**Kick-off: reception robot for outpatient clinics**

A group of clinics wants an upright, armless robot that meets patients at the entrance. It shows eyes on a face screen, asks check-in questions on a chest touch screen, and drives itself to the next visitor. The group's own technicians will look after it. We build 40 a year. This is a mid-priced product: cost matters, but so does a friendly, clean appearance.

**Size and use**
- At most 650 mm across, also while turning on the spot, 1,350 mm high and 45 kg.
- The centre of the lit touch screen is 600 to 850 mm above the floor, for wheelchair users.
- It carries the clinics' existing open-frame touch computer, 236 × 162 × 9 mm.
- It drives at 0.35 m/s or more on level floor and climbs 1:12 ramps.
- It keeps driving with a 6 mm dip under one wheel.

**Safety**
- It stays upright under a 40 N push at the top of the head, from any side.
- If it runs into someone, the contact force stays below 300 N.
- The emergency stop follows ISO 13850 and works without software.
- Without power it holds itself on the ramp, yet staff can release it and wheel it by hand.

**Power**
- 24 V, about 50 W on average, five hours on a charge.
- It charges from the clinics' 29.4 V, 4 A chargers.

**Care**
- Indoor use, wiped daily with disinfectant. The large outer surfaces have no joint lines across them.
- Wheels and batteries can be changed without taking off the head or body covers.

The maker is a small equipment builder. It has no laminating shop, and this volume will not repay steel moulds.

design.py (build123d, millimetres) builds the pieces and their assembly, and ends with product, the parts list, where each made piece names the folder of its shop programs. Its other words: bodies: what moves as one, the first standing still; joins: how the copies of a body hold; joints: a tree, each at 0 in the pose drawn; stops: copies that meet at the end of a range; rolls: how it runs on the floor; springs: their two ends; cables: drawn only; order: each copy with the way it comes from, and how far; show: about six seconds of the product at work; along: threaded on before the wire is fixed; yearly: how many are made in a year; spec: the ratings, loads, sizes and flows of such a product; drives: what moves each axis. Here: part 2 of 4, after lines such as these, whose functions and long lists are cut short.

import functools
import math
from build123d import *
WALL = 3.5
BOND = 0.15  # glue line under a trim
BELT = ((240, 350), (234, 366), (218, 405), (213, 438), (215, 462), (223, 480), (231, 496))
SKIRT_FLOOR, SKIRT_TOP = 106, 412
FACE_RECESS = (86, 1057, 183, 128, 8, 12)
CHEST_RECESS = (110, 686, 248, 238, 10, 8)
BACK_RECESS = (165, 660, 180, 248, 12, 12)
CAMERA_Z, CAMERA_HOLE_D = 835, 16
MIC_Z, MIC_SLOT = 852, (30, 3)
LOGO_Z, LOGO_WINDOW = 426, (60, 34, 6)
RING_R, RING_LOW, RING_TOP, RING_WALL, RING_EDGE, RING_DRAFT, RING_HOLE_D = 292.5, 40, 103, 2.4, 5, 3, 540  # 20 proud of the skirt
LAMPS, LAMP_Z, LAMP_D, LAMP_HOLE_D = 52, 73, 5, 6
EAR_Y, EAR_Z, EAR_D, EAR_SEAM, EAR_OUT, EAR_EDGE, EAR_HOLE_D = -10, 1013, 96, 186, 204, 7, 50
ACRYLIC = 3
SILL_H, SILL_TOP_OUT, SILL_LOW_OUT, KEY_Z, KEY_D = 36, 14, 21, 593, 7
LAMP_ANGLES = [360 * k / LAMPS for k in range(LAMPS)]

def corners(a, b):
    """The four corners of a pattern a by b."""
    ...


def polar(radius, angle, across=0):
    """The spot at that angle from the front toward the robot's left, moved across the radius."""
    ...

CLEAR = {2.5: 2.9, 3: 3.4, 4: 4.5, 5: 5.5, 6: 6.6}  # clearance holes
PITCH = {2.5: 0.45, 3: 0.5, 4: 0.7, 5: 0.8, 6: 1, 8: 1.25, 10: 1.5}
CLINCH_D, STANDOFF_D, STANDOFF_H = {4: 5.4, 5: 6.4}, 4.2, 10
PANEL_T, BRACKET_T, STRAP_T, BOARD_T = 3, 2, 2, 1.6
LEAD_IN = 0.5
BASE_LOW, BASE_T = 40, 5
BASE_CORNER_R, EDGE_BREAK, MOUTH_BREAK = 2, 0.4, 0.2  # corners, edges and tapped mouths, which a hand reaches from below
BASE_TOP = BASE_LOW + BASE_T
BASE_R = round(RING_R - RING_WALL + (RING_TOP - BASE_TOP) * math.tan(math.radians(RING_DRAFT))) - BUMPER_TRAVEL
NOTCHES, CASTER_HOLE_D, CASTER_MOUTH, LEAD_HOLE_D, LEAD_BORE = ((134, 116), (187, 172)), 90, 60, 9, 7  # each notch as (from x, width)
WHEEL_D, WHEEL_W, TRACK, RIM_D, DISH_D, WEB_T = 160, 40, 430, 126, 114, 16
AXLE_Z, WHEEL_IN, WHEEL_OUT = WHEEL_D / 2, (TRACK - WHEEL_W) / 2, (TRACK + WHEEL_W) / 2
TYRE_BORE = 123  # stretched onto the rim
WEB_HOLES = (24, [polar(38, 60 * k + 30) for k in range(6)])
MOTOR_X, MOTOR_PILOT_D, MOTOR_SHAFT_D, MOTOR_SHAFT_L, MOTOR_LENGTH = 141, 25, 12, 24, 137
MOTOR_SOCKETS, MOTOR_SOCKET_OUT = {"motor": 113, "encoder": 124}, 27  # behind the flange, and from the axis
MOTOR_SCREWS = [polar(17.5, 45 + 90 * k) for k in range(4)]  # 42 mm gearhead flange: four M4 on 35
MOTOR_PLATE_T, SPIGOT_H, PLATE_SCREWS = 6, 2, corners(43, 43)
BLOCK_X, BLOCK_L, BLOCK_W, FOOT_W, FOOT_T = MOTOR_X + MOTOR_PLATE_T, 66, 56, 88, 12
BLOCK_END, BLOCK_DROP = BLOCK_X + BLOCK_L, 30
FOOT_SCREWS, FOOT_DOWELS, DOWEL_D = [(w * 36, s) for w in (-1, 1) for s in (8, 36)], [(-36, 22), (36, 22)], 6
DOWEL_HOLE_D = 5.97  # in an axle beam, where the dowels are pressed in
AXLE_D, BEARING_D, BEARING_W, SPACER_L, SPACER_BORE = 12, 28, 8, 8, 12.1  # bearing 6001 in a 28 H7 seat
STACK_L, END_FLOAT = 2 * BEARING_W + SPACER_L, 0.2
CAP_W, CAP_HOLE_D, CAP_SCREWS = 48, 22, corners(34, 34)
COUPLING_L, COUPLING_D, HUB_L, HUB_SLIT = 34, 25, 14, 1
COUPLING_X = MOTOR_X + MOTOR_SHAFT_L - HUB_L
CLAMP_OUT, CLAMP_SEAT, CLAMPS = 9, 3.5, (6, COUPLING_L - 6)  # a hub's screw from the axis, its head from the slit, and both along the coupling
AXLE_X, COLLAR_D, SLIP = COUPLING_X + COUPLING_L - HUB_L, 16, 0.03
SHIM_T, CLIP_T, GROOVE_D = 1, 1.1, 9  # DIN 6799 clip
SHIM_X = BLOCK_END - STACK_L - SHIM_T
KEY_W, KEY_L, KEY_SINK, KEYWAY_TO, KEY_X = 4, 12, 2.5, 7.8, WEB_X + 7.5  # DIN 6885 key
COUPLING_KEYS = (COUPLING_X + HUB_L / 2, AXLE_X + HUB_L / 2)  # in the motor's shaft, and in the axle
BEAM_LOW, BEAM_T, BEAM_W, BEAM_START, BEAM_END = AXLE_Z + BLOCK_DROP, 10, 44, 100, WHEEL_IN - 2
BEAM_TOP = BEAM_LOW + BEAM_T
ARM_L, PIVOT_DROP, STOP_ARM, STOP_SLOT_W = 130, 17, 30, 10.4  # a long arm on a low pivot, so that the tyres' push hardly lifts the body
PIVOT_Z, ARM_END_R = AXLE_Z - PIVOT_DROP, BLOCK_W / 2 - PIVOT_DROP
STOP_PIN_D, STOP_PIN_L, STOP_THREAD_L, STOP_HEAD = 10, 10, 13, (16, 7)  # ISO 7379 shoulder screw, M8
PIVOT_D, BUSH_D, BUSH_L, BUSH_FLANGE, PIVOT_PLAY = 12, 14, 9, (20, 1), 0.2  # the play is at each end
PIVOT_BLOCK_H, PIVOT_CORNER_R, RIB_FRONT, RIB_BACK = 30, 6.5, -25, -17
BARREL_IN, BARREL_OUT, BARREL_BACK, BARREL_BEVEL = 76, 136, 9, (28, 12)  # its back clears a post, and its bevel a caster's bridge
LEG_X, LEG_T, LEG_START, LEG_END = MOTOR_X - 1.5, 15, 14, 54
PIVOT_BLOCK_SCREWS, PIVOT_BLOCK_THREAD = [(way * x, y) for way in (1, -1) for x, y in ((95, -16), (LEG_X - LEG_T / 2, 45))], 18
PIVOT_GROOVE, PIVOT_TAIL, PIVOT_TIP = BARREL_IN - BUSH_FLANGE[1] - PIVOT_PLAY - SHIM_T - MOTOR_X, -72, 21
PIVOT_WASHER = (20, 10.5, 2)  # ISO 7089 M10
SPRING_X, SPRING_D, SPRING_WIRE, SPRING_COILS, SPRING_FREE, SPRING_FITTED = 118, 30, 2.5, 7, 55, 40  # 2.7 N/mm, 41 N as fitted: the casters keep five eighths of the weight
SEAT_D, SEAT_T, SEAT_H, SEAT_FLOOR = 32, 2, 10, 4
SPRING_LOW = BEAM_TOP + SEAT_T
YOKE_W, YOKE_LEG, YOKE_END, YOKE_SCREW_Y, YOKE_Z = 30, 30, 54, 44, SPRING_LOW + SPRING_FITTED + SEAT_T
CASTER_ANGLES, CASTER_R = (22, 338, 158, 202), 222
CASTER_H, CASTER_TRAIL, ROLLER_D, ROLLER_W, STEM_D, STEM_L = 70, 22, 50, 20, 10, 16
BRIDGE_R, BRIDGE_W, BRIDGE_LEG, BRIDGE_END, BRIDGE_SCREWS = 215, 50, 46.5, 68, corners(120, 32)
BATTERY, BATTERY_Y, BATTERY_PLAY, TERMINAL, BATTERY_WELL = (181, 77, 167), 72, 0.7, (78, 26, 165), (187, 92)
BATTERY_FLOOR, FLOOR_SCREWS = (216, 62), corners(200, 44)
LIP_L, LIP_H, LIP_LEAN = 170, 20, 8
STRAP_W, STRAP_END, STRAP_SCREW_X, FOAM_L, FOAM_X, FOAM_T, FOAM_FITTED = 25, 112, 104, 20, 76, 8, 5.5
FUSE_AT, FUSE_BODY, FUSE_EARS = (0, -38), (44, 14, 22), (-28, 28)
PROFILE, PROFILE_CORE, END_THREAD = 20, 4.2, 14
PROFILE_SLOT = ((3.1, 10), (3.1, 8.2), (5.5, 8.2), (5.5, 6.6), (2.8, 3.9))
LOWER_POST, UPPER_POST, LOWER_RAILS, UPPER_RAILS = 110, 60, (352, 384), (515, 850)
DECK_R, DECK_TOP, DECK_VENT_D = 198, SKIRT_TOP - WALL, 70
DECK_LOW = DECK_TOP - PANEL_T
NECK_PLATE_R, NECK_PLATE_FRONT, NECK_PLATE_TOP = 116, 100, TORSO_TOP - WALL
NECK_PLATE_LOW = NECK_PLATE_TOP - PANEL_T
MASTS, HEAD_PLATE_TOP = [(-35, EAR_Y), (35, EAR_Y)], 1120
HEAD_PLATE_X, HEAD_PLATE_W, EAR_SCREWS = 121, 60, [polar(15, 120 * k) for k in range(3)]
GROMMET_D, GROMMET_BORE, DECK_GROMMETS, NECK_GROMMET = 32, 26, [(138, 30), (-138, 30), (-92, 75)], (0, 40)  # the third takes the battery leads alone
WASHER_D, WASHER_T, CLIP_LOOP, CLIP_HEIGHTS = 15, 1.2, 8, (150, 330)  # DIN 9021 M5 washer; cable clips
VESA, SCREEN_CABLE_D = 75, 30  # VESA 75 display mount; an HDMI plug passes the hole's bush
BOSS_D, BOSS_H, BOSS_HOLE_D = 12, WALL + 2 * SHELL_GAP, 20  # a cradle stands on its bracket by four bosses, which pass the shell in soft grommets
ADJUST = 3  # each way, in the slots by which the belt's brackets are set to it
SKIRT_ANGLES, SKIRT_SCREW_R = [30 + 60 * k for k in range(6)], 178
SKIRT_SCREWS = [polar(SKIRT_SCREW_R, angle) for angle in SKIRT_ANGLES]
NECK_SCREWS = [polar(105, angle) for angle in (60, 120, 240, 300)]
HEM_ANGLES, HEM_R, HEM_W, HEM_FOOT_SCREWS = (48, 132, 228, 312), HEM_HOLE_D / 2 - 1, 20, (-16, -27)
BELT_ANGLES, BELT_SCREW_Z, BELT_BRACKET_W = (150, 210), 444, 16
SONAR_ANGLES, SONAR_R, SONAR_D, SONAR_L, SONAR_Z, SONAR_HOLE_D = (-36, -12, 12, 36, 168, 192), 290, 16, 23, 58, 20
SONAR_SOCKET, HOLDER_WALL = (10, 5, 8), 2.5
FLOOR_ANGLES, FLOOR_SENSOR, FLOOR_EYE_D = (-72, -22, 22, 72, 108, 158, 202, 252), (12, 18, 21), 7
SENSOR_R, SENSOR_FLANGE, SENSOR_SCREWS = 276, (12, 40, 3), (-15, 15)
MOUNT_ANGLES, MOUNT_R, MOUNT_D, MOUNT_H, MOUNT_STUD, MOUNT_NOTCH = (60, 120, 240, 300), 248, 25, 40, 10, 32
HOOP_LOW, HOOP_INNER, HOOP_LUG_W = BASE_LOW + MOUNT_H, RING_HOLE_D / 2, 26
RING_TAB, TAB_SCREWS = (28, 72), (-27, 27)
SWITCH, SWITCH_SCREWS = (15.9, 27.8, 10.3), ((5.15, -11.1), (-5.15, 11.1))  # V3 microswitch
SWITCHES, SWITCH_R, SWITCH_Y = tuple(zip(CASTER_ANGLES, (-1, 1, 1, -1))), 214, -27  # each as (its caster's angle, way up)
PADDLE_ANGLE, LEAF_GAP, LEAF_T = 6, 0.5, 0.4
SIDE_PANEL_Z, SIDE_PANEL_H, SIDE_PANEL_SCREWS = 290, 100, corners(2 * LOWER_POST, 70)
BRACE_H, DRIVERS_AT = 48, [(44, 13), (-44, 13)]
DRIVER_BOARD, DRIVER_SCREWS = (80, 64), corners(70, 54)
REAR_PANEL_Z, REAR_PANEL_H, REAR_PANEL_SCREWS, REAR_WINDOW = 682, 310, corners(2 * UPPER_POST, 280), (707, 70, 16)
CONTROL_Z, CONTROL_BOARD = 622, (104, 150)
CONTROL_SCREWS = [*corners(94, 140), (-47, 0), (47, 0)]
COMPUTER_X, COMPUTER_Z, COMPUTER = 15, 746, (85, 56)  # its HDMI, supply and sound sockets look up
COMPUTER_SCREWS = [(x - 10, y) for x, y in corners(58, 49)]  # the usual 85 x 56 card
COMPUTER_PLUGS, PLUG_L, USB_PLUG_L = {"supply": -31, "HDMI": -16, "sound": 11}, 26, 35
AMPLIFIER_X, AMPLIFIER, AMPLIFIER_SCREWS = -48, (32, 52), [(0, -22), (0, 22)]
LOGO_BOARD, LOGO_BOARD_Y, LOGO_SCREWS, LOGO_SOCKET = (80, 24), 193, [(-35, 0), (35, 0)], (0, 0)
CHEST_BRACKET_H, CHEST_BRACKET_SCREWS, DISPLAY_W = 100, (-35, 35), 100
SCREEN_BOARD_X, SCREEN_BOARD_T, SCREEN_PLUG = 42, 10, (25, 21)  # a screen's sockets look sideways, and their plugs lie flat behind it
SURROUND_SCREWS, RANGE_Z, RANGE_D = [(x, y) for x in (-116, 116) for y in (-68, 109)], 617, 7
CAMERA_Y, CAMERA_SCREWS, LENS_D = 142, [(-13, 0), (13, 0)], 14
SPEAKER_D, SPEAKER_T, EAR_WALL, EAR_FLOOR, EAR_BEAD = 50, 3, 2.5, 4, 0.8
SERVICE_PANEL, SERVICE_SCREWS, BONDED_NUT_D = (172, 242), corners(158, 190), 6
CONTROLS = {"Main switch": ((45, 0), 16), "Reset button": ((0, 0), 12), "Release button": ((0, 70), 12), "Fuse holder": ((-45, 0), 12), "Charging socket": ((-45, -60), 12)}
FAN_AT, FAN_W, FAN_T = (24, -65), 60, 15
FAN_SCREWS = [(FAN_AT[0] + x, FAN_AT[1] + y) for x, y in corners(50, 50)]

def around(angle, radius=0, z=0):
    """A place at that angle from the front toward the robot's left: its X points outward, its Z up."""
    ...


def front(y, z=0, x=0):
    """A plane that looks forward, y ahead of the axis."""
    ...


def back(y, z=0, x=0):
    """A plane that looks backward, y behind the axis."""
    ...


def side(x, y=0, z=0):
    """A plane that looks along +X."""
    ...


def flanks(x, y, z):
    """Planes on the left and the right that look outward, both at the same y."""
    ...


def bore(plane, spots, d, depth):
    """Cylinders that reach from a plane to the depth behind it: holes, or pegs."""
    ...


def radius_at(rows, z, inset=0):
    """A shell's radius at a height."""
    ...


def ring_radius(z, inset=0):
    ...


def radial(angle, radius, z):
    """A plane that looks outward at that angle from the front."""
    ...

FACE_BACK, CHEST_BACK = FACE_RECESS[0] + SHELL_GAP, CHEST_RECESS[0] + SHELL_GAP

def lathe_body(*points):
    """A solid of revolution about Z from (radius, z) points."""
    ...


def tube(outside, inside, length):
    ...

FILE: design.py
def make_wheel_hub():
    """Dished, so that the outer bearing lies nearly under the tread; the rim is knurled for the tyre."""
    rim, web, c = RIM_D / 2, WHEEL_W - WEB_T, LEAD_IN
    with BuildPart() as hub:
        add(lathe_body((DISH_D / 2, 0), (rim - c, 0), (rim, c), (rim, WHEEL_W), (AXLE_D / 2, WHEEL_W),
                       (AXLE_D / 2, web + c), (AXLE_D / 2 + c, web), (DISH_D / 2, web)))
        add(bore(Plane.XY.offset(WHEEL_W), WEB_HOLES[1], WEB_HOLES[0], WEB_T), mode=Mode.SUBTRACT)
        with Locations((0, 0, web)):
            Box(KEY_W, KEYWAY_TO, WEB_T, align=(Align.CENTER, Align.MIN, Align.MIN), mode=Mode.SUBTRACT)
    return hub.part


# ---------------------------------------------------------------- sheet metal
def folded(path, width, thickness):
    """A strip that is width wide along Y; path is its middle line in (x, z), bent at an inner radius of one thickness."""
    with BuildPart() as strip:
        with BuildSketch(Plane.XZ):
            with BuildLine():
                FilletPolyline(*path, radius=1.5 * thickness)
            trace(line_width=thickness)
        extrude(amount=width / 2, both=True)
    return strip.part


def hat_path(end, leg, low, high):
    return [(-end, low), (-leg, low), (-leg, high), (leg, high), (leg, low), (end, low)]


def drilled(body, holes):
    """A body less its holes, each (plane, spots, diameter, depth)."""
    with BuildPart() as piece:
        add(body)
        for group in holes:
            add(bore(*group), mode=Mode.SUBTRACT)
    return piece.part


def level(z):
    return Plane.XY.offset(z)


def slotted(body, plane, spots, d, depth, turn=0):
    """A body less slots that let a screw of clearance d move ADJUST each way."""
    with BuildPart() as piece:
        add(body)
        with BuildSketch(plane):
            with Locations(*spots):
                SlotOverall(d + 2 * ADJUST, d, rotation=turn)
        extrude(amount=-depth, mode=Mode.SUBTRACT)
    return piece.part


def both_drives(spots):
    """Spots of a drive block's sole, on both axle beams."""
    return [(way * (BLOCK_X + along), across) for way in (1, -1) for across, along in spots]


CASTERS_AT = [polar(CASTER_R, angle) for angle in CASTER_ANGLES]
BRIDGE_FEET = [polar(BRIDGE_R + across, angle, along) for angle in CASTER_ANGLES for along, across in BRIDGE_SCREWS]
STRAP_FEET = [(x, y) for y in (-BATTERY_Y, BATTERY_Y) for x in (-STRAP_SCREW_X, STRAP_SCREW_X)]
HEM_FEET = [polar(HEM_R + x, angle) for angle in HEM_ANGLES for x in HEM_FOOT_SCREWS]
SWITCH_FEET = [polar(SWITCH_R + x, angle, way * (SWITCH_Y + y)) for angle, way in SWITCHES for x, y in SWITCH_SCREWS]
FLOOR_FIXINGS = [(x, y + way * BATTERY_Y) for way in (-1, 1) for x, y in FLOOR_SCREWS]
MOUNT_FEET = [polar(MOUNT_R, angle) for angle in MOUNT_ANGLES]
TAB_FEET = [polar(MOUNT_R, angle, across) for angle in MOUNT_ANGLES for across in TAB_SCREWS]
SPRINGS = [(SPRING_X, 0), (-SPRING_X, 0)]
YOKE_FEET = [(x, way * YOKE_SCREW_Y) for x, _ in SPRINGS for way in (-1, 1)]
PIVOT_FEET = [(x, y - ARM_L) for x, y in PIVOT_BLOCK_SCREWS]
LOWER_POSTS, UPPER_POSTS = corners(2 * LOWER_POST, 2 * LOWER_POST), corners(2 * UPPER_POST, 2 * UPPER_POST)
BASE_TAPS = [(level(BASE_T), spots, d, BASE_T) for d, spots in ((5, BRIDGE_FEET + FLOOR_FIXINGS + YOKE_FEET + TAB_FEET), (4, HEM_FEET + STRAP_FEET))]
BASE_HOLES = [(level(BASE_T), spots, CLEAR[d], BASE_T) for d, spots in ((6, PIVOT_FEET), (5, LOWER_POSTS))]


def base_outline():
    """The base plate's rim, with its notches, and the batteries' wells."""
    with BuildSketch() as shape:
        Circle(BASE_R)
        with Locations(*[around(angle, BASE_R) for angle in CASTER_ANGLES]):
            Rectangle(CASTER_HOLE_D / 2, CASTER_MOUTH, mode=Mode.SUBTRACT)
        with Locations(*CASTERS_AT):
            Circle(CASTER_HOLE_D / 2, mode=Mode.SUBTRACT)
        with Locations(*[around(angle, BASE_R) for angle in MOUNT_ANGLES]):  # the rubber mounts rise through these
            SlotOverall(2 * (BASE_R - MOUNT_R) + MOUNT_NOTCH, MOUNT_NOTCH, mode=Mode.SUBTRACT)
        for x, width in NOTCHES:
            with Locations((x + 70, 0), (-x - 70, 0)):
                RectangleRounded(140, width, 8, mode=Mode.SUBTRACT)
        with Locations((0, -BATTERY_Y), (0, BATTERY_Y)):
            RectangleRounded(*BATTERY_WELL, 4, mode=Mode.SUBTRACT)
        edges = shape.face().outer_wire().order_edges()
        tips = [a @ 1 for a, b in zip(edges, edges[1:] + edges[:1]) if (a % 1).get_angle(b % 0) > 1]
        fillet([shape.vertices().sort_by_distance(tip)[0] for tip in tips], BASE_CORNER_R)
    return shape.sketch


def make_base_plate():
    with BuildPart() as plate:
        extrude(base_outline(), amount=BASE_T)
        chamfer([edge for face in plate.faces().filter_by(Plane.XY) for edge in face.edges()], EDGE_BREAK)
        add([hole for group in BASE_TAPS for hole in bore(*group)], mode=Mode.SUBTRACT)
        chamfer(plate.edges(Select.LAST).group_by(Axis.Z)[0], MOUTH_BREAK)
    return drilled(plate.part, BASE_HOLES)


BRIDGE_PATH = hat_path(BRIDGE_END, BRIDGE_LEG, PANEL_T / 2, CASTER_H - BASE_TOP + PANEL_T / 2)
BRIDGE_TOP = CASTER_H + PANEL_T
BRIDGE_TAPS = [(level(BRIDGE_TOP - BASE_TOP), [(way * (SWITCH_Y + y), BRIDGE_R - SWITCH_R - x) for way in (1, -1) for x, y in SWITCH_SCREWS], 3, PANEL_T)]


def make_caster_bridge():
    """Also carries a bumper switch, on either side of the caster's stem."""
    holes = [(level(PANEL_T), BRIDGE_SCREWS, CLEAR[5], PANEL_T), (level(BRIDGE_TOP - BASE_TOP), [(0, BRIDGE_R - CASTER_R)], STEM_D + 0.5, PANEL_T)]
    return drilled(folded(BRIDGE_PATH, BRIDGE_W, PANEL_T), holes + BRIDGE_TAPS)


def flat(width, height, thickness, holes, corner=4):
    with BuildPart() as plate:
        with BuildSketch():
            RectangleRounded(width, height, corner)
        extrude(amount=thickness)
    return drilled(plate.part, [(level(thickness), spots, d, thickness) for d, spots in holes])


BEAM_DRILLS, BEAM_REAMS = ([(level(BEAM_T), [(along, across) for across, along in spots], d, BEAM_T)] for spots, d in ((FOOT_SCREWS, CLEAR[6]), (FOOT_DOWELS, DOWEL_HOLE_D)))
BEAM_TAPS = [(level(BEAM_T), [(SPRING_X - BLOCK_X, 0)], 5, BEAM_T)]


def make_axle_beam():
    """One to each drive, whose block hangs under it from x = 0; its narrow end reaches inward under the spring."""
    with BuildPart() as beam:
        with BuildSketch() as shape:
            Rectangle(BEAM_END - BLOCK_X, FOOT_W, align=(Align.MIN, Align.CENTER))
            Rectangle(BLOCK_X - BEAM_START, BEAM_W, align=(Align.MAX, Align.CENTER))
            fillet(shape.vertices(), 6)
        extrude(amount=BEAM_T)
    return drilled(beam.part, BEAM_DRILLS + BEAM_TAPS + BEAM_REAMS)


PIVOT_REAMS = [(plane, [(0, 0)], BUSH_D, BARREL_OUT - BARREL_IN) for plane in flanks(BARREL_OUT, 0, PIVOT_Z - BASE_TOP)]
PIVOT_TAPS = [(plane, [(0, 0)], 8, LEG_T) for plane in flanks(LEG_X, STOP_ARM, PIVOT_Z - BASE_TOP)]


def pivot_block_outline():
    """A barrel on each side, with a leg that reaches back beside the post, and a rib between the barrels."""
    inside = [(BARREL_OUT, LEG_START), (LEG_X - LEG_T, BARREL_BACK), (BARREL_IN, RIB_BACK)]
    with BuildSketch() as shape:
        Polygon((0, RIB_FRONT), (BARREL_OUT - BARREL_BEVEL[0], RIB_FRONT), (BARREL_OUT, RIB_FRONT + BARREL_BEVEL[1]), inside[0], (LEG_X, LEG_START + LEG_X - BARREL_OUT),
                (LEG_X, LEG_END), (LEG_X - LEG_T, LEG_END), inside[1], (BARREL_IN, BARREL_BACK), inside[2], (0, RIB_BACK), align=None)
        fillet([shape.vertices().sort_by_distance(corner)[0] for corner in inside], PIVOT_CORNER_R)
        mirror(about=Plane.YZ)
    return shape.sketch


def make_pivot_block():
    """Each barrel holds both bushes of a pivot in one bore, and each leg a stop screw. Being one piece, it keeps both wheels in line."""
    with BuildPart() as block:
        extrude(pivot_block_outline(), amount=PIVOT_BLOCK_H)
        add(bore(level(PIVOT_BLOCK_THREAD), PIVOT_BLOCK_SCREWS, 6, PIVOT_BLOCK_THREAD), mode=Mode.SUBTRACT)
        add(bore(level(PIVOT_BLOCK_H), PIVOT_BLOCK_SCREWS, 6 - PITCH[6], PIVOT_BLOCK_H), mode=Mode.SUBTRACT)
    return drilled(block.part, PIVOT_REAMS + PIVOT_TAPS)


YOKE_PATH = hat_path(YOKE_END, YOKE_LEG, PANEL_T / 2, YOKE_Z - BASE_TOP + PANEL_T / 2)


def make_spring_yoke():
    """Stands over an axle beam, and holds a spring down on it."""
    feet = [(-YOKE_SCREW_Y, 0), (YOKE_SCREW_Y, 0)]
    return drilled(folded(YOKE_PATH, YOKE_W, PANEL_T), [(level(PANEL_T), feet, CLEAR[5], PANEL_T), (level(YOKE_Z - BASE_TOP + PANEL_T), [(0, 0)], CLINCH_D[5], PANEL_T)])


def make_spring_seat():
    spigot, hole, well = SPRING_D / 2 - SPRING_WIRE - 0.5, CLEAR[5] / 2, 5.5
    return lathe_body((hole, 0), (SEAT_D / 2, 0), (SEAT_D / 2, SEAT_T), (spigot, SEAT_T), (spigot, SEAT_H - 2), (spigot - 2, SEAT_H), (well, SEAT_H), (well, SEAT_FLOOR), (hole, SEAT_FLOOR))


def make_axle_spring():
    return tube(SPRING_D, SPRING_D - 2 * SPRING_WIRE, SPRING_FITTED)


LIP_TIP = BATTERY[1] / 2 + BATTERY_PLAY + PANEL_T / 2
LIP_ROOT = LIP_TIP + LIP_H * math.tan(math.radians(LIP_LEAN))
FLOOR_PATH = [(-LIP_TIP, LIP_H + PANEL_T / 2), (-LIP_ROOT, PANEL_T / 2), (LIP_ROOT, PANEL_T / 2), (LIP_TIP, LIP_H + PANEL_T / 2)]


def make_battery_floor():
    """A tray, long along Y, whose leaning lips centre the battery and lead into the well. Its four screws, from below, lift the battery against the strap's pads."""
    with BuildPart() as tray:
        with BuildSketch() as ears:
            Rectangle(*BATTERY_FLOOR, rotation=90)
            chamfer(ears.vertices(), 3)
        extrude(amount=PANEL_T)
        add(folded(FLOOR_PATH, LIP_L, PANEL_T))
    return drilled(tray.part, [(level(PANEL_T), [(y, x) for x, y in FLOOR_SCREWS], CLEAR[5], PANEL_T)])


STRAP_PATH = hat_path(STRAP_END, BATTERY[0] / 2 + BATTERY_PLAY + STRAP_T / 2, STRAP_T / 2, BATTERY[2] - BASE_T + FOAM_FITTED + STRAP_T / 2)


def make_battery_strap():
    """Stays on the base plate; the bends at its feet lead the battery in between its legs."""
    return drilled(folded(STRAP_PATH, STRAP_W, STRAP_T), [(level(STRAP_T), [(-STRAP_SCREW_X, 0), (STRAP_SCREW_X, 0)], CLEAR[4], STRAP_T)])


def make_battery_pad():
    """Foam, squeezed by nearly a third; it lies near the strap's leg, where the strap is stiff."""
    return flat(FOAM_L, STRAP_W, FOAM_T, [])


HEM_KNEE = SKIRT_FLOOR + 10 - BASE_TOP
HEM_PATH = [(-34, PANEL_T / 2), (-PANEL_T / 2, PANEL_T / 2), (-PANEL_T / 2, HEM_KNEE), (-PANEL_T / 2 - 8, HEM_KNEE + 16)]


def make_hem_bracket():
    """Steadies the skirt by the routed edge of its hem; the bent tip leads the skirt on."""
    return drilled(folded(HEM_PATH, HEM_W, PANEL_T), [(level(PANEL_T), [(x, 0) for x in HEM_FOOT_SCREWS], CLEAR[4], PANEL_T)])


BELT_X = round(radius_at(BELT, BELT_SCREW_Z, WALL) - 0.3, 1) - SKIRT_SCREW_R
BELT_PATH = [(-12, BRACKET_T / 2), (BELT_X - BRACKET_T / 2, BRACKET_T / 2), (BELT_X - BRACKET_T / 2, BELT_SCREW_Z + 8 - SKIRT_TOP)]


def make_belt_bracket():
    bracket = slotted(folded(BELT_PATH, BELT_BRACKET_W, BRACKET_T), level(BRACKET_T), [(0, 0)], CLEAR[5], BRACKET_T)
    return drilled(bracket, [(side(BELT_X, 0, BELT_SCREW_Z - SKIRT_TOP), [(0, 0)], CLINCH_D[4], BRACKET_T)])


def make_waist_deck():
    with BuildPart() as deck:
        with BuildSketch():
            Circle(DECK_R)
            for d, spots in ((DECK_VENT_D, [(0, 0), (0, -112), (0, 112)]), (GROMMET_D, DECK_GROMMETS), (CLEAR[5], LOWER_POSTS + UPPER_POSTS), (CLINCH_D[5], SKIRT_SCREWS)):
                with Locations(*spots):
                    Circle(d / 2, mode=Mode.SUBTRACT)
        extrude(amount=PANEL_T)
    return deck.part


def make_neck_plate():
    """Cut back in front, so that the chest's recess passes it."""
    with BuildPart() as plate:
        with BuildSketch():
            Circle(NECK_PLATE_R)
            split(bisect_by=Plane.XZ.offset(NECK_PLATE_FRONT), keep=Keep.BOTTOM)
            for d, spots in ((GROMMET_D, [NECK_GROMMET]), (CLEAR[5], UPPER_POSTS + MASTS), (CLINCH_D[5], NECK_SCREWS)):
                with Locations(*spots):
                    Circle(d / 2, mode=Mode.SUBTRACT)
        extrude(amount=PANEL_T)
    return plate.part


FUSE_FEET = [(FUSE_AT[0] + x, FUSE_AT[1]) for x in FUSE_EARS]
SIDE_TAPS = [(level(PANEL_T), FUSE_FEET, 3, PANEL_T)]
DRIVER_FEET = [(x + u, y + v) for x, y in DRIVERS_AT for u, v in DRIVER_SCREWS]
BRACE_SCREWS = corners(2 * LOWER_POST, LOWER_RAILS[1] - LOWER_RAILS[0])


def make_side_panel():
    """Braces the left posts, and carries both driver boards and the battery fuse behind the left hatch."""
    return drilled(flat(2 * LOWER_POST + PROFILE, SIDE_PANEL_H, PANEL_T, [(CLEAR[5], SIDE_PANEL_SCREWS), (STANDOFF_D, DRIVER_FEET)]), SIDE_TAPS)


def make_side_brace():
    """Braces the right posts."""
    return flat(2 * LOWER_POST + PROFILE, BRACE_H, PANEL_T, [(CLEAR[5], BRACE_SCREWS)])


def on_rear_panel(spots, z, x=0):
    return [(u - x, v + z - REAR_PANEL_Z) for u, v in spots]


REAR_M3 = on_rear_panel(CONTROL_SCREWS, CONTROL_Z) + on_rear_panel(AMPLIFIER_SCREWS, COMPUTER_Z, AMPLIFIER_X)
REAR_M2_5 = on_rear_panel([(-x, -y) for x, y in COMPUTER_SCREWS], COMPUTER_Z, COMPUTER_X)


def make_rear_panel():
    """Braces two upper posts, and carries control board, computer and amplifier, whose screws all face the service window."""
    with BuildPart() as panel:
        add(flat(2 * UPPER_POST + PROFILE, REAR_PANEL_H, PANEL_T, [(CLEAR[5], REAR_PANEL_SCREWS), (STANDOFF_D, REAR_M3 + REAR_M2_5)]))
        with BuildSketch():
            with Locations((0, REAR_WINDOW[0] - REAR_PANEL_Z)):
                SlotOverall(*REAR_WINDOW[1:])
        extrude(amount=PANEL_T, mode=Mode.SUBTRACT)
    return panel.part


# The chest bracket's face is z = 0; its legs reach back along the front posts.
CHEST_REACH = CHEST_BACK - BOSS_H - UPPER_POST

CHEST_LEG = UPPER_POST + PROFILE / 2 + PANEL_T / 2
CHEST_PATH = [(-CHEST_LEG, -CHEST_REACH - 12), (-CHEST_LEG, -PANEL_T / 2), (CHEST_LEG, -PANEL_T / 2), (CHEST_LEG, -CHEST_REACH - 12)]


def screen_holes(plane):
    return [(plane, corners(VESA, VESA), CLINCH_D[4], PANEL_T), (plane, [(0, 0)], SCREEN_CABLE_D, PANEL_T)]


def make_chest_bracket():
    """Bolted through the posts, whose holes fix its place; it stands clear of the shell."""
    legs = side(CHEST_LEG + PANEL_T, 0, -CHEST_REACH)
    bolts = (legs, [(y, 0) for y in CHEST_BRACKET_SCREWS], CLEAR[5], 2 * (CHEST_LEG + PANEL_T))
    return drilled(folded(CHEST_PATH, CHEST_BRACKET_H, PANEL_T), [bolts, *screen_holes(Plane.XY)])


# The head plate's top is z = 0, over the middle of the ears' axis.
EAR_DROP, HEAD_LEG = EAR_Z - HEAD_PLATE_TOP, HEAD_PLATE_X - PANEL_T / 2
HEAD_PATH = [(-HEAD_LEG, EAR_DROP - 25), (-HEAD_LEG, -PANEL_T / 2), (HEAD_LEG, -PANEL_T / 2), (HEAD_LEG, EAR_DROP - 25)]
MAST_TOPS = [(x, 0) for x, _ in MASTS]


def make_head_plate():
    ears = side(HEAD_PLATE_X, 0, EAR_DROP)
    return drilled(folded(HEAD_PATH, HEAD_PLATE_W, PANEL_T),
                   [(Plane.XY, MAST_TOPS, CLEAR[5], PANEL_T), (ears, EAR_SCREWS, CLINCH_D[4], 2 * HEAD_PLATE_X), (ears, [(0, 0)], LEAD_HOLE_D, 2 * HEAD_PLATE_X)])


# The display bracket lies on the head plate, its X pointing forward.
DISPLAY_REACH, DISPLAY_DROP = FACE_BACK - BOSS_H + EAR_Y, FACE_RECESS[1] - HEAD_PLATE_TOP
DISPLAY_PATH = [(-14, PANEL_T / 2), (DISPLAY_REACH - PANEL_T / 2, PANEL_T / 2), (DISPLAY_REACH - PANEL_T / 2, DISPLAY_DROP - 50)]


def make_display_bracket():
    """Its place is fixed by the masts' screws, and it stands clear of the shell, which the ears' stems alone locate."""
    masts = (level(PANEL_T), [(0, x) for x, _ in MASTS], CLEAR[5], PANEL_T)
    return drilled(folded(DISPLAY_PATH, DISPLAY_W, PANEL_T), [masts, *screen_holes(side(DISPLAY_REACH, 0, DISPLAY_DROP))])


def make_service_panel():
    """The rear hatch: main switch, reset, brake release, charging fuse, charging socket and fan."""
    holes = [(CLEAR[4], SERVICE_SCREWS + FAN_SCREWS), *[(d + 0.2, [at]) for at, d in CONTROLS.values()]]
    with BuildPart() as panel:
        add(flat(*SERVICE_PANEL, BRACKET_T, holes, 6))
        with BuildSketch():
            for y in range(-24, 25, 6):
                with Locations((FAN_AT[0], FAN_AT[1] + y)):
                    SlotOverall(round(2 * math.sqrt(28**2 - y**2)), 3.5)
        extrude(amount=BRACKET_T, mode=Mode.SUBTRACT)
    return panel.part


# ---------------------------------------------------------------- frame profile, from z = 0 up
def profile_outline():
    half = PROFILE / 2
    face = [(half, half - 0.6), (half - 0.6, half), *PROFILE_SLOT, *[(-x, y) for x, y in PROFILE_SLOT[::-1]]]
    return [turn(x, y) for turn in (lambda x, y: (x, y), lambda x, y: (-y, x), lambda x, y: (-x, -y), lambda x, y: (y, -x)) for x, y in face]


def cross_holes(along_x, along_y):
    """Holes through a profile at these heights."""
    planes = [side(PROFILE / 2, 0, z) for z in along_x] + [back(PROFILE / 2, z) for z in along_y]
    return [(plane, [(0, 0)], CLEAR[5], PROFILE) for plane in planes]


def profile(length, holes):
    with BuildPart() as bar:
        with BuildSketch():
            Polygon(*profile_outline(), align=None)
            Circle(PROFILE_CORE / 2, mode=Mode.SUBTRACT)
        extrude(amount=length)
        add(bore(level(length), [(0, 0)], 5, END_THREAD) + bore(level(END_THREAD), [(0, 0)], 5, END_THREAD), mode=Mode.SUBTRACT)
    return drilled(bar.part, holes)


# Each as (length, cross holes).
BARS = {
    "lower_post": (DECK_LOW - BASE_TOP, cross_holes([z - BASE_TOP for z in LOWER_RAILS], [])),
    "upper_post": (NECK_PLATE_LOW - DECK_TOP, cross_holes([z - DECK_TOP for z in UPPER_RAILS], [CHEST_RECESS[1] + z - DECK_TOP for z in CHEST_BRACKET_SCREWS])),
    "lower_rail": (2 * LOWER_POST - PROFILE, []),
    "upper_rail": (2 * UPPER_POST - PROFILE, []),
    "head_mast": (HEAD_PLATE_TOP - PANEL_T - NECK_PLATE_TOP, []),
}


def make_lower_post():
    return profile(*BARS["lower_post"])


def make_upper_post():
    return profile(*BARS["upper_post"])


def make_lower_rail():
    return profile(*BARS["lower_rail"])


def make_upper_rail():
    return profile(*BARS["upper_rail"])


def make_head_mast():
    return profile(*BARS["head_mast"])


# ---------------------------------------------------------------- fittings round the rim, X outward
def make_sonar_holder():
    """Hangs under the hoop, whose underside is z = 0, and is screwed on from below; the sonar slides into its saddle from behind."""
    face, axis, half = SENSOR_R + SENSOR_FLANGE[0] / 2, SONAR_Z - HOOP_LOW, SONAR_D / 2 + HOLDER_WALL
    hanger = face - SENSOR_FLANGE[2]
    with BuildPart() as holder:
        with BuildSketch(Plane.XZ):
            Polygon((HOOP_INNER, axis - half), (face, axis - half), (face, 0), (hanger, 0), (hanger, axis + 4), (HOOP_INNER, axis + 4), align=None)
        extrude(amount=half, both=True)
        with Locations((SENSOR_R, 0)):
            Box(*SENSOR_FLANGE, align=(Align.CENTER, Align.CENTER, Align.MAX))
    return drilled(holder.part, [(side(face, 0, axis), [(0, 0)], SONAR_D + 0.2, SONAR_L), (Plane.XY, [(SENSOR_R, y) for y in SENSOR_SCREWS], CLEAR[3], SENSOR_FLANGE[2])])


HOOP_R = round(ring_radius(HOOP_LOW + BASE_T, RING_WALL + BOND), 1)
SENSOR_FEET = [polar(SENSOR_R, angle, across) for angle in SONAR_ANGLES + FLOOR_ANGLES for across in SENSOR_SCREWS]
HOOP_TAPS = [(level(BASE_T), MOUNT_FEET, 6, BASE_T), (level(BASE_T), SENSOR_FEET, 3, BASE_T)]


def make_bumper_hoop():
    """Bonded in the base ring, which it keeps round. Its lugs stand on the rubber mounts, the sensors hang under it, and its inner edge works the switches."""
    with BuildPart() as hoop:
        with BuildSketch():
            with Locations(*[around(angle, HOOP_R) for angle in MOUNT_ANGLES]):
                SlotOverall(2 * (HOOP_R - MOUNT_R) + HOOP_LUG_W, HOOP_LUG_W)
            Circle(HOOP_R, mode=Mode.INTERSECT)
        extrude(amount=BASE_T)
        add(tube(2 * HOOP_R, 2 * HOOP_INNER, BASE_T))
    return drilled(hoop.part, HOOP_TAPS)


def make_ring_tab():
    """Carries a rubber mount across its notch, under the base plate: with the four tabs unscrewed, the ring comes off downward."""
    return flat(*RING_TAB, PANEL_T, [(CLEAR[6], [(0, 0)]), (CLEAR[5], [(0, y) for y in TAB_SCREWS])], 6)


# ---------------------------------------------------------------- circuit boards, bare
def circuit_board(size, screws):
    return flat(*size, BOARD_T, [(3.2, screws)], 3)


def make_control_board():
    return circuit_board(CONTROL_BOARD, CONTROL_SCREWS)


def make_driver_board():
    return circuit_board(DRIVER_BOARD, DRIVER_SCREWS)


def make_logo_board():
    return circuit_board(LOGO_BOARD, LOGO_SCREWS)


# ---------------------------------------------------------------- bought parts
UP = (Align.CENTER, Align.CENTER, Align.MIN)
DOWN = (Align.CENTER, Align.CENTER, Align.MAX)
HEADS = {  # diameter, height, hexagon key
    "ISO4762": {3: (5.5, 3, 2.5), 4: (7, 4, 3), 5: (8.5, 5, 4), 6: (10, 6, 5)},
    "ISO7380": {3: (5.7, 1.65, 2), 4: (7.6, 2.2, 2.5), 5: (9.5, 2.75, 3), 6: (10.5, 3.3, 4)},
    "ISO7045": {2.5: (5, 2.1, 1.8), 3: (5.6, 2.4, 2)},
    "TAPPING": {2.9: (5.5, 2.4, 2)},
}


@functools.cache
def screw(name):
    standard, size = name.split()
    d, length = (float(v) for v in size.lstrip("M").split("x"))
    head_d, head_h, key = HEADS[standard][d]
    r, tip = head_d / 2, min(0.12 * d, 0.6)
    crown = {"ISO4762": [(r, 0.9 * head_h), (r - 0.1 * head_h, head_h)], "ISO7380": [(r, 0.15 * head_h), (0.78 * r, 0.62 * head_h), (0.42 * r, head_h)]}
    with BuildPart() as part:
        add(lathe_body((0, -length), (d / 2 - tip, -length), (d / 2, tip - length), (d / 2, 0), (r, 0), *crown.get(standard, [(r, 0.45 * head_h), (0.58 * r, head_h)]), (0, head_h)))
        with BuildSketch(level(head_h)):
            RegularPolygon(key / 2, 6, major_radius=False)
        extrude(amount=-0.55 * head_h, mode=Mode.SUBTRACT)
    return part.part


def clinch_nut(d):
    body, shank = {4: 7.9, 5: 8.7}[d] / 2, CLINCH_D[d] / 2
    return lathe_body((d / 2, -0.9), (shank, -0.9), (shank, 0), (body, 0), (body, 2), (d / 2, 2))


def hex_nut(d):
    across, height = {4: (7, 3.2), 5: (8, 4.7), 10: (16, 8.4), 12: (18, 6), 16: (24, 8)}[d]
    with BuildPart() as nut:
        with BuildSketch():
            RegularPolygon(across / 2, 6, major_radius=False)
            Circle(d / 2, mode=Mode.SUBTRACT)
        extrude(amount=height)
    return nut.part


def lock_nut(d):
    body, crown, height = {4: (3.2, 3.3, 5), 5: (4.7, 3.75, 6.2), 10: (8.4, 7.5, 11.4)}[d]
    with BuildPart() as nut:
        add(hex_nut(d))
        add(lathe_body((d / 2, body), (crown, body), (0.85 * crown, height), (d / 2, height)))
    return nut.part


def make_slot_nut():
    """The profile's face is z = 0."""
    half = [(2.9, -0.8), (2.9, -1.8), (5.2, -1.8), (5.2, -3.3), (3, -5.5)]
    with BuildPart() as nut:
        with BuildSketch(Plane.XZ):
            Polygon(*[(-x, z) for x, z in half], *half[::-1], align=None)
        extrude(amount=6, both=True)
        add(bore(Plane.XY, [(0, 0)], 5, 6), mode=Mode.SUBTRACT)
    return nut.part


def make_bonded_nut():
    r = BONDED_NUT_D / 2 - 0.05
    return lathe_body((2, 0.2 - WALL), (r, 0.2 - WALL), (r, 0), (6.5, 0), (6.5, 1.2), (3.5, 1.2), (3.5, 3), (2, 3))


def grommet(hole_d, bore_d, wall):
    hole, rim = hole_d / 2, hole_d / 2 + 2
    return lathe_body((bore_d / 2, -2), (hole, -2), (hole + 0.8, 0), (hole, 0), (hole, wall), (rim, wall), (rim, wall + 2), (bore_d / 2, wall + 2))


def make_dowel():
    r = DOWEL_D / 2
    return lathe_body((0, 0), (r - 0.6, 0), (r, 0.6), (r, 15.4), (r - 0.6, 16), (0, 16))


def make_axle_clip():
    with BuildPart() as clip:
        add(tube(18.5, GROOVE_D, CLIP_T))
        Box(7.6, 10, 4, align=(Align.CENTER, Align.MAX, Align.CENTER), mode=Mode.SUBTRACT)
    return clip.part


def parallel_key():
    with BuildPart() as key:
        with BuildSketch(Plane.XZ):
            SlotOverall(KEY_L, KEY_W, rotation=90)
        extrude(amount=-KEY_W)
    return key.part


def make_tyre():
    with BuildPart() as tyre:
        add(tube(WHEEL_D, TYRE_BORE, WHEEL_W))
        fillet(tyre.edges().filter_by(GeomType.CIRCLE).group_by(SortBy.RADIUS)[-1], 5)
    return tyre.part


def make_shoulder_screw():
    """Its shoulder starts at z = 0."""
    r, (head_d, head_h) = STOP_PIN_D / 2 - SLIP / 2, STOP_HEAD
    with BuildPart() as part:
        add(lathe_body((0, -STOP_THREAD_L), (3.4, -STOP_THREAD_L), (4, 0.6 - STOP_THREAD_L), (4, 0), (r, 0), (r, STOP_PIN_L),
                       (head_d / 2, STOP_PIN_L), (head_d / 2, STOP_PIN_L + head_h), (0, STOP_PIN_L + head_h)))
        with BuildSketch(level(STOP_PIN_L + head_h)):
            RegularPolygon(2.5, 6, major_radius=False)
        extrude(amount=-4, mode=Mode.SUBTRACT)
    return part.part


def make_pivot_bush():
    (flange_d, flange_t), outside, inside = BUSH_FLANGE, BUSH_D / 2 + 0.02, PIVOT_D / 2 + SLIP
    end = BUSH_L - flange_t
    return lathe_body((inside, -flange_t), (flange_d / 2, -flange_t), (flange_d / 2, 0), (outside, 0), (outside, end - LEAD_IN), (outside - 0.3, end), (inside, end))


def make_gearmotor():
    """Gearhead, motor, brake and encoder, behind the flange at z = 0."""
    with BuildPart() as case:
        add(lathe_body((0, -MOTOR_LENGTH), (21, -MOTOR_LENGTH), (21, -112), (22.5, -112), (22.5, -52), (21, -52), (21, 0), (MOTOR_PILOT_D / 2 - 0.02, 0),
                       (MOTOR_PILOT_D / 2 - 0.02, 2), (MOTOR_SHAFT_D / 2 + 0.03, 2), (MOTOR_SHAFT_D / 2 + 0.03, -14), (0, -14)))
        with Locations(*[(0, -MOTOR_SOCKET_OUT, -behind) for behind in MOTOR_SOCKETS.values()]):
            Box(14, 8, 8, align=(Align.CENTER, Align.MIN, Align.CENTER))
        add(bore(Plane.XY, MOTOR_SCREWS, 4, 8), mode=Mode.SUBTRACT)
    return case.part


def make_gearmotor_shaft():
    with BuildPart() as shaft:
        add(bore(level(MOTOR_SHAFT_L), [(0, 0)], MOTOR_SHAFT_D, MOTOR_SHAFT_L + 14))
        chamfer(shaft.edges().sort_by(Axis.Z)[-1], LEAD_IN)
        with BuildSketch(Plane.XZ.offset(KEY_SINK - MOTOR_SHAFT_D / 2)):
            with Locations((0, COUPLING_KEYS[0] - MOTOR_X)):
                SlotOverall(KEY_L, KEY_W, rotation=90)
        extrude(amount=-KEY_W, mode=Mode.SUBTRACT)
    return shaft.part


def make_coupling():
    """Each hub has a keyway, and a slit that its screw draws shut; jaws and spider are drawn as a plain waist."""
    r, waist, deep = COUPLING_D / 2, COUPLING_D / 2 - 0.6, HUB_L + 0.5
    with BuildPart() as coupling:
        add(lathe_body((0, 0), (r, 0), (r, HUB_L), (waist, HUB_L), (waist, COUPLING_L - HUB_L), (r, COUPLING_L - HUB_L), (r, COUPLING_L), (0, COUPLING_L)))
        with BuildSketch(Plane.XY, level(COUPLING_L - deep)):
            Circle(AXLE_D / 2)
            Rectangle(KEY_W, KEYWAY_TO, align=(Align.CENTER, Align.MIN))
            Rectangle(COUPLING_D, HUB_SLIT, align=(Align.MIN, Align.CENTER))
        extrude(amount=deep, mode=Mode.SUBTRACT)
        for z in CLAMPS:
            for d, depth in ((5.8, r - CLAMP_SEAT), (CLEAR[3], r), (3, COUPLING_D)):
                add(bore(back(r, z, CLAMP_OUT), [(0, 0)], d, depth), mode=Mode.SUBTRACT)
    return coupling.part


def make_caster_plate():
    """The caster's three parts share an origin on the floor under the swivel."""
    stem, top = STEM_D / 2, CASTER_H + STEM_L
    return lathe_body((0, 56), (8, 56), (8, 58.9), (5, 58.9), (5, 64), (18, 64), (18, CASTER_H), (stem, CASTER_H), (stem, top - 1), (stem - 1, top), (0, top))


def make_caster_fork():
    with BuildPart() as fork:
        with BuildSketch(Plane.YZ):
            Polygon((-12, 59), (CASTER_TRAIL - 6, ROLLER_D / 2 - 5), (CASTER_TRAIL + 6, ROLLER_D / 2 - 5), (CASTER_TRAIL + 7, ROLLER_D / 2 + 4), (12, 61), (-12, 61), align=None)
        extrude(amount=ROLLER_W / 2 + 2.2, both=True)
        Box(ROLLER_W + 0.4, 100, 59, align=UP, mode=Mode.SUBTRACT)
        add(bore(level(64), [(0, 0)], 36, 5))
        add(bore(level(64), [(0, 0)], 10.1, 5), mode=Mode.SUBTRACT)
        add(bore(side(ROLLER_W / 2 + 3.5, CASTER_TRAIL, ROLLER_D / 2), [(0, 0)], 6, ROLLER_W + 7))
    return fork.part


def make_caster_roller():
    with BuildPart() as roller:
        add(bore(side(ROLLER_W / 2, CASTER_TRAIL, ROLLER_D / 2), [(0, 0)], ROLLER_D, ROLLER_W))
        fillet(roller.edges().filter_by(GeomType.CIRCLE), 4)
        add(bore(side(ROLLER_W / 2, CASTER_TRAIL, ROLLER_D / 2), [(0, 0)], 6.1, ROLLER_W), mode=Mode.SUBTRACT)
    return roller.part


def make_battery():
    """The terminals stand in pockets at two corners; their bolts and the leads' lugs aren't drawn."""
    x, y, top = TERMINAL
    with BuildPart() as battery:
        Box(*BATTERY, align=UP)
        fillet(battery.edges().filter_by(Axis.Z), 4)
        with Locations((-x - 2, y + 2, top - 10), (x + 2, y + 2, top - 10)):
            Box(24, 24, 12, align=UP, mode=Mode.SUBTRACT)
        with Locations((-x, y, top), (x, y, top)):
            Box(12, 12, 10, align=DOWN)
    return battery.part


def make_terminal_boot():
    """Stretched over a terminal, whose top is z = 0; the lead leaves through its roof."""
    with BuildPart() as boot:
        with Locations((0, 0, 3)):
            Box(18, 18, 12, align=DOWN)
        Box(11.8, 11.8, 10, align=DOWN, mode=Mode.SUBTRACT)
        Cylinder(2.5, 3, align=UP, mode=Mode.SUBTRACT)
    return boot.part


def make_battery_fuse():
    with BuildPart() as holder:
        add(flat(2 * FUSE_EARS[1] + 10, FUSE_BODY[1], 3, [(CLEAR[3], [(x, 0) for x in FUSE_EARS])], 3))
        Box(*FUSE_BODY, align=UP)
    return holder.part


def make_cable_clip():
    """A self-adhesive base with a tie, whose loop runs along Y."""
    with BuildPart() as clip:
        Box(16, 16, 3, align=UP)
        with Locations(Pos(0, 2, CLIP_LOOP) * Rot(90, 0, 0)):
            add(tube(11, 8, 4))
    return clip.part


def make_sonar():
    """Its face is z = 1; its socket is on top."""
    with BuildPart() as sonar:
        add(lathe_body((0, -SONAR_L), (SONAR_D / 2, -SONAR_L), (SONAR_D / 2, 0), (SONAR_D / 2 - 1, 1), (0, 1)))
        with Locations((0, SONAR_D / 2 + 1, HOOP_INNER - SONAR_R)):
            Box(*SONAR_SOCKET, align=UP)
    return sonar.part


def make_floor_sensor():
    """Hangs under the hoop by its flange and looks down past the base plate's edge; it has a socket on each side."""
    with BuildPart() as sensor:
        Box(*SENSOR_FLANGE, align=DOWN)
        Box(*FLOOR_SENSOR, align=DOWN)
        Cylinder(FLOOR_EYE_D / 2, FLOOR_SENSOR[2] + 2, align=DOWN)
        add(bore(Plane.XY, [(0, y) for y in SENSOR_SCREWS], CLEAR[3], SENSOR_FLANGE[2]), mode=Mode.SUBTRACT)
    return sensor.part


def make_range_sensor():
    """Its lens is flush with the chest surround, whose back is z = 0."""
    with BuildPart() as sensor:
        Box(20, 13, 5, align=DOWN)
        Cylinder(RANGE_D / 2 - 0.1, ACRYLIC, align=UP)
    return sensor.part


def make_bumper_switch():
    """Lies on a caster bridge. Its long spring leaf opens it after 3 of the ring's stroke, and bends for the rest; the paddle's bent ends lead the hoop past."""
    root, paddle = SWITCH[0] / 2, Pos(-SWITCH_R, -SWITCH_Y) * Rot(0, 0, PADDLE_ANGLE) * Pos(HOOP_INNER - LEAF_GAP, 0)
    tip = [tuple((paddle * Pos(x, y)).position)[:2] for x, y in ((0, -3), (0, 0), (-LEAF_T, 0), (-LEAF_T, -3))]
    face = [(-2, -9.5), (0, -7), (0, 7), (-2, 9.5)]
    with BuildPart() as switch:
        Box(*SWITCH)
        with BuildSketch():
            Polygon((root - 1, -13), (root + 1, -13), *tip, (root + 1, -11), (root - 1, -11), align=None)
        extrude(amount=2.2, both=True)
        with BuildSketch(Plane(paddle * Plane.XZ.location)):
            Polygon(*face, *[(x - LEAF_T, z) for x, z in face[::-1]], align=None)
        extrude(amount=3, both=True)
        add(bore(level(SWITCH[2] / 2), SWITCH_SCREWS, 3.1, SWITCH[2]), mode=Mode.SUBTRACT)
    return switch.part


def make_rubber_mount():
    """An M6 stud at one end, an M6 thread at the other."""
    return lathe_body((0, -MOUNT_STUD), (3, -MOUNT_STUD), (3, 0), (MOUNT_D / 2, 0), (MOUNT_D / 2, MOUNT_H), (3, MOUNT_H), (3, MOUNT_H - 8), (0, MOUNT_H - 8))


def make_lamp_strip():
    """Stuck inside the base ring; each lamp sits in its hole, and the lead's slack between them is drawn as a band."""
    low, high = (ring_radius(LAMP_Z + dz, RING_WALL + BOND) for dz in (-5, 5))
    lamp = lathe_body((0, -3), (LAMP_D / 2, -3), (LAMP_D / 2, -0.4), (LAMP_D / 4, 0.6), (0, 0.6))
    with BuildPart() as strip:
        add(lathe_body((low - 0.9, LAMP_Z - 5), (low, LAMP_Z - 5), (high, LAMP_Z + 5), (high - 0.9, LAMP_Z + 5)))
        add([radial(angle, ring_radius(LAMP_Z), LAMP_Z) * lamp for angle in LAMP_ANGLES])
        with Locations(around(180 + 180 / LAMPS, low, LAMP_Z)):
            Box(6, 6, 12, mode=Mode.SUBTRACT)
    return strip.part


def module(size, screws, d, blocks):
    """A bought circuit board with its taller parts as (x, y, width, depth, height)."""
    with BuildPart() as board:
        add(flat(*size, BOARD_T, [(d, screws)], 3))
        for x, y, *block in blocks:
            with Locations((x, y, BOARD_T)):
                Box(*block, align=UP)
    return board.part


def make_computer():
    """Drawn with the plugs that stand in its sockets."""
    plugs = [(x, -(COMPUTER[1] + PLUG_L) / 2 + 1, 11, PLUG_L + 2, 7) for x in COMPUTER_PLUGS.values()] + [((COMPUTER[0] + USB_PLUG_L) / 2 - 1, y, USB_PLUG_L + 2, 15, 8) for y in (-9, 9)]
    return module(COMPUTER, COMPUTER_SCREWS, 2.7, [(-6, 0, 18, 18, 8), (28, -9, 26, 14, 15), (28, 9, 26, 14, 15), (-10, 24, 50, 5, 8), (-10, -23, 48, 8, 4), *plugs])


def make_amplifier():
    return module(AMPLIFIER, AMPLIFIER_SCREWS, 3.2, [(0, 0, 14, 12, 6), (11, 0, 7, 32, 9), (-11, 0, 7, 32, 9)])


def screen(size, corner, board_w, plug_y):
    """Its glass is z = 0; its board is on its back, drawn with the plug that stands in it."""
    with BuildPart() as part:
        with BuildSketch():
            RectangleRounded(*size[:2], corner)
        extrude(amount=-size[2])
        with Locations((SCREEN_BOARD_X, 0, -size[2])):
            Box(board_w, 90, SCREEN_BOARD_T, align=(Align.MIN, Align.CENTER, Align.MAX))
        with Locations((SCREEN_BOARD_X, plug_y, -size[2])):
            Box(*SCREEN_PLUG, SCREEN_BOARD_T, align=(Align.MAX, Align.CENTER, Align.MAX))
    return part.part


def make_camera():
    with BuildPart() as camera:
        with Locations((0, 4, -BOARD_T)):
            add(flat(34, 34, BOARD_T, [(3.2, [(x, -4) for x, _ in CAMERA_SCREWS])], 2))
        add(bore(level(22), [(0, 0)], LENS_D, 22) + bore(level(2), [(0, MIC_Z - CAMERA_Z)], 4, 2))
    return camera.part


def make_home_key():
    return lathe_body((0, 0), (KEY_D / 2 - 0.05, 0), (KEY_D / 2 - 0.05, 17), (2.5, 17), (2.5, 19), (0, 19))


def make_speaker():
    r = SPEAKER_D / 2
    return lathe_body((0, -20), (14, -20), (14, -11), (21, -SPEAKER_T), (r, -SPEAKER_T), (r, 0), (21, 0), (8, -6), (0, -4))


def make_stop_button():
    return lathe_body((0, -14), (11, -14), (11, 0), (15, 0), (15, 8), (9, 8), (9, 16), (20, 16), (20, 23), (13, 28), (0, 29))


def make_stop_contacts():
    """The ring nut and the contact block that clips on behind it are drawn as one."""
    with BuildPart() as block:
        Box(30, 36, 40, align=UP)
        add(bore(level(40), [(0, 0)], 22, 14), mode=Mode.SUBTRACT)
    return block.part


def control(d, head):
    """A panel part with a threaded neck; the panel's face is z = 0."""
    return lathe_body((0, -28), (d / 2 - 1, -28), (d / 2 - 1, -14), (d / 2, -14), (d / 2, 0), (d / 2 + 2, 0), (d / 2 + 2, 2), (d / 2 - 1, 2), (d / 2 - 1, head), (0, head))


def make_fan():
    with BuildPart() as fan:
        add(flat(FAN_W, FAN_W, FAN_T, [(CLEAR[4], corners(50, 50)), (FAN_W - 3, [(0, 0)])]))
        Cylinder(12, FAN_T - 2, align=UP)
        Box(FAN_W - 2, 3, 2, align=UP)
        Box(3, FAN_W - 2, 2, align=UP)
        add([Rot(0, 0, 360 * k / 7) * Pos(19, 0, 8) * Rot(35, 0, 0) * Solid.make_box(16, 12, 1, Plane((-8, -6, -0.5))) for k in range(7)])
    return fan.part


# ---------------------------------------------------------------- where each copy goes
def above(spots, z):
    return [Pos(x, y, z) for x, y in spots]


def below(spots, z):
    return [Pos(x, y, z) * Rot(180, 0, 0) for x, y in spots]


def on(planes, spots=((0, 0),), z=0, flip=False):
    """Places at spots of each plane, z above it; flipped, they look the other way."""
    return [Location(plane) * Pos(x, y, z) * Rot(180 * flip, 0, 0) for plane in planes for x, y in spots]


def pair(plane):
    """A plane, and the one across the robot from it."""
    return [plane, Plane(Rot(0, 0, 180) * plane.location)]


def axles(x):
    return pair(Plane((x, 0, AXLE_Z), x_dir=(0, -1, 0), z_dir=(1, 0, 0)))


HOME = [Location()]
BEARINGS = [place for plane in axles(BLOCK_END) for z in (-BEARING_W, -STACK_L) for place in on([plane], z=z)]
CASTERS = above(CASTERS_AT, 0)
BATTERIES = [Rot(0, 0, turn) * Pos(0, -BATTERY_Y, BASE_LOW) for turn in (0, 180)]
SIDE_PANEL = side(LOWER_POST + PROFILE / 2, 0, SIDE_PANEL_Z)
SIDE_BRACE = flanks(LOWER_POST + PROFILE / 2, 0, sum(LOWER_RAILS) / 2)[1]
CHEST_LEGS = flanks(UPPER_POST + PROFILE / 2, -UPPER_POST, CHEST_RECESS[1])
REAR_PANEL = back(UPPER_POST + PROFILE / 2, REAR_PANEL_Z)
CONTROL, AMPLIFIER_AT = (back(UPPER_POST + PROFILE / 2 + STANDOFF_H, z, x) for z, x in ((CONTROL_Z, 0), (COMPUTER_Z, AMPLIFIER_X)))
COMPUTER_AT = Plane((COMPUTER_X, CONTROL.origin.Y, COMPUTER_Z), x_dir=(1, 0, 0), z_dir=(0, 1, 0))
DRIVERS = [side(SIDE_PANEL.origin.X + STANDOFF_H, y, SIDE_PANEL_Z + z) for y, z in DRIVERS_AT]
FACE, CHEST, SERVICE = front(FACE_BACK, FACE_RECESS[1]), front(CHEST_BACK, CHEST_RECESS[1]), back(*BACK_RECESS[:2])
EARS = flanks(0, EAR_Y, EAR_Z)
LOGO, CAMERA = front(LOGO_BOARD_Y - BOARD_T, LOGO_Z), front(CAMERA_Y, CAMERA_Z)
BELT_LUGS = [radial(angle, SKIRT_SCREW_R + BELT_X, BELT_SCREW_Z) for angle in BELT_ANGLES]
SLOT_SCREWS = (([SIDE_PANEL], SIDE_PANEL_SCREWS), ([REAR_PANEL], REAR_PANEL_SCREWS))
CHEST_BOLTS = [(0, z) for z in CHEST_BRACKET_SCREWS]
STANDOFFS = (([SIDE_PANEL], DRIVER_FEET), ([REAR_PANEL], REAR_M3))
BESIDE = PROFILE / 2
RAIL_WASHERS = (on([side(LOWER_POST + BESIDE)], [(y, z) for y in (-LOWER_POST, LOWER_POST) for z in LOWER_RAILS])
                + on(pair(back(UPPER_POST + BESIDE)), [(x, z) for x in (-UPPER_POST, UPPER_POST) for z in UPPER_RAILS]))
CLIP_POSTS, DECK_CLIPS = ((1, -1), (1, 1), (-1, 1), (-1, -1)), [(-95, 20), (-95, -60)]
PIVOTS = flanks(MOTOR_X, -ARM_L, PIVOT_Z)
SEATS = above(SPRINGS, BEAM_TOP) + below(SPRINGS, YOKE_Z)

PLACES = {
    # base and drives
    "Base plate": [Pos(0, 0, BASE_LOW)],
    "Drive block": on(axles(BLOCK_X)),
    "Dowel": below(both_drives(FOOT_DOWELS), BEAM_TOP),
    "Foot screw": above(both_drives(FOOT_SCREWS), BEAM_TOP) + below(PIVOT_FEET, BASE_LOW),
    "Axle": on(axles(AXLE_X)),
    "Bearing inner ring": BEARINGS,
    "Bearing outer ring": BEARINGS,
    "Bearing spacer": on(axles(BLOCK_END - BEARING_W - SPACER_L)),
    "Axle shim": on(axles(SHIM_X)),
    "Axle clip": on(axles(SHIM_X - CLIP_T)),
    "Bearing cap": on(axles(BLOCK_END)),
    "Cap screw": on(axles(BLOCK_END), CAP_SCREWS, BRACKET_T),
    "Wheel key": on(axles(KEY_X), [(0, AXLE_D / 2 - KEY_SINK)]),
    "Wheel hub": on(axles(WHEEL_IN)),
    "Tyre": on(axles(WHEEL_IN)),
    "End washer": on(axles(WHEEL_OUT)),
    "End screw": on(axles(WHEEL_OUT), z=BRACKET_T),
    "Gearmotor": on(axles(MOTOR_X)),
    "Gearmotor shaft": on(axles(MOTOR_X)),
    "Motor plate": [place * Rot(0, 0, turn) for place, turn in zip(on(axles(MOTOR_X)), (0, 180))],

    "Motor screw": on(axles(BLOCK_X + SPIGOT_H), MOTOR_SCREWS),
    "Motor plate screw": on(axles(MOTOR_X), PLATE_SCREWS, flip=True),
    "Coupling": on(axles(COUPLING_X)),
    "Coupling key": on([plane for hand in zip(*map(axles, COUPLING_KEYS)) for plane in hand], [(0, AXLE_D / 2 - KEY_SINK)]),
    "Clamp screw": [place * back(CLAMP_SEAT, z, CLAMP_OUT).location for place in on(axles(COUPLING_X)) for z in CLAMPS],
    # swing axle
    "Axle beam": [around(angle, BLOCK_X, BEAM_LOW) for angle in (90, -90)],
    "Pivot shaft": on(PIVOTS),
    "Pivot washer": on(PIVOTS, z=MOTOR_PLATE_T),
    "Pivot nut": on(PIVOTS, z=MOTOR_PLATE_T + PIVOT_WASHER[2]),
    "Pivot shim": on(PIVOTS, z=PIVOT_GROOVE),
    "Pivot clip": on(PIVOTS, z=PIVOT_GROOVE - CLIP_T),
    "Pivot bush": on(PIVOTS, z=BARREL_OUT - MOTOR_X, flip=True) + on(PIVOTS, z=BARREL_IN - MOTOR_X),
    "Pivot block": [Pos(0, -ARM_L, BASE_TOP)],
    "Shoulder screw": on(flanks(LEG_X, STOP_ARM - ARM_L, PIVOT_Z)),
    "Spring seat": SEATS,
    "Seat screw": [place * Pos(0, 0, SEAT_FLOOR) for place in SEATS],
    "Axle spring": above(SPRINGS, SPRING_LOW),
    "Spring yoke": [place * Rot(0, 0, 90) for place in above(SPRINGS, BASE_TOP)],
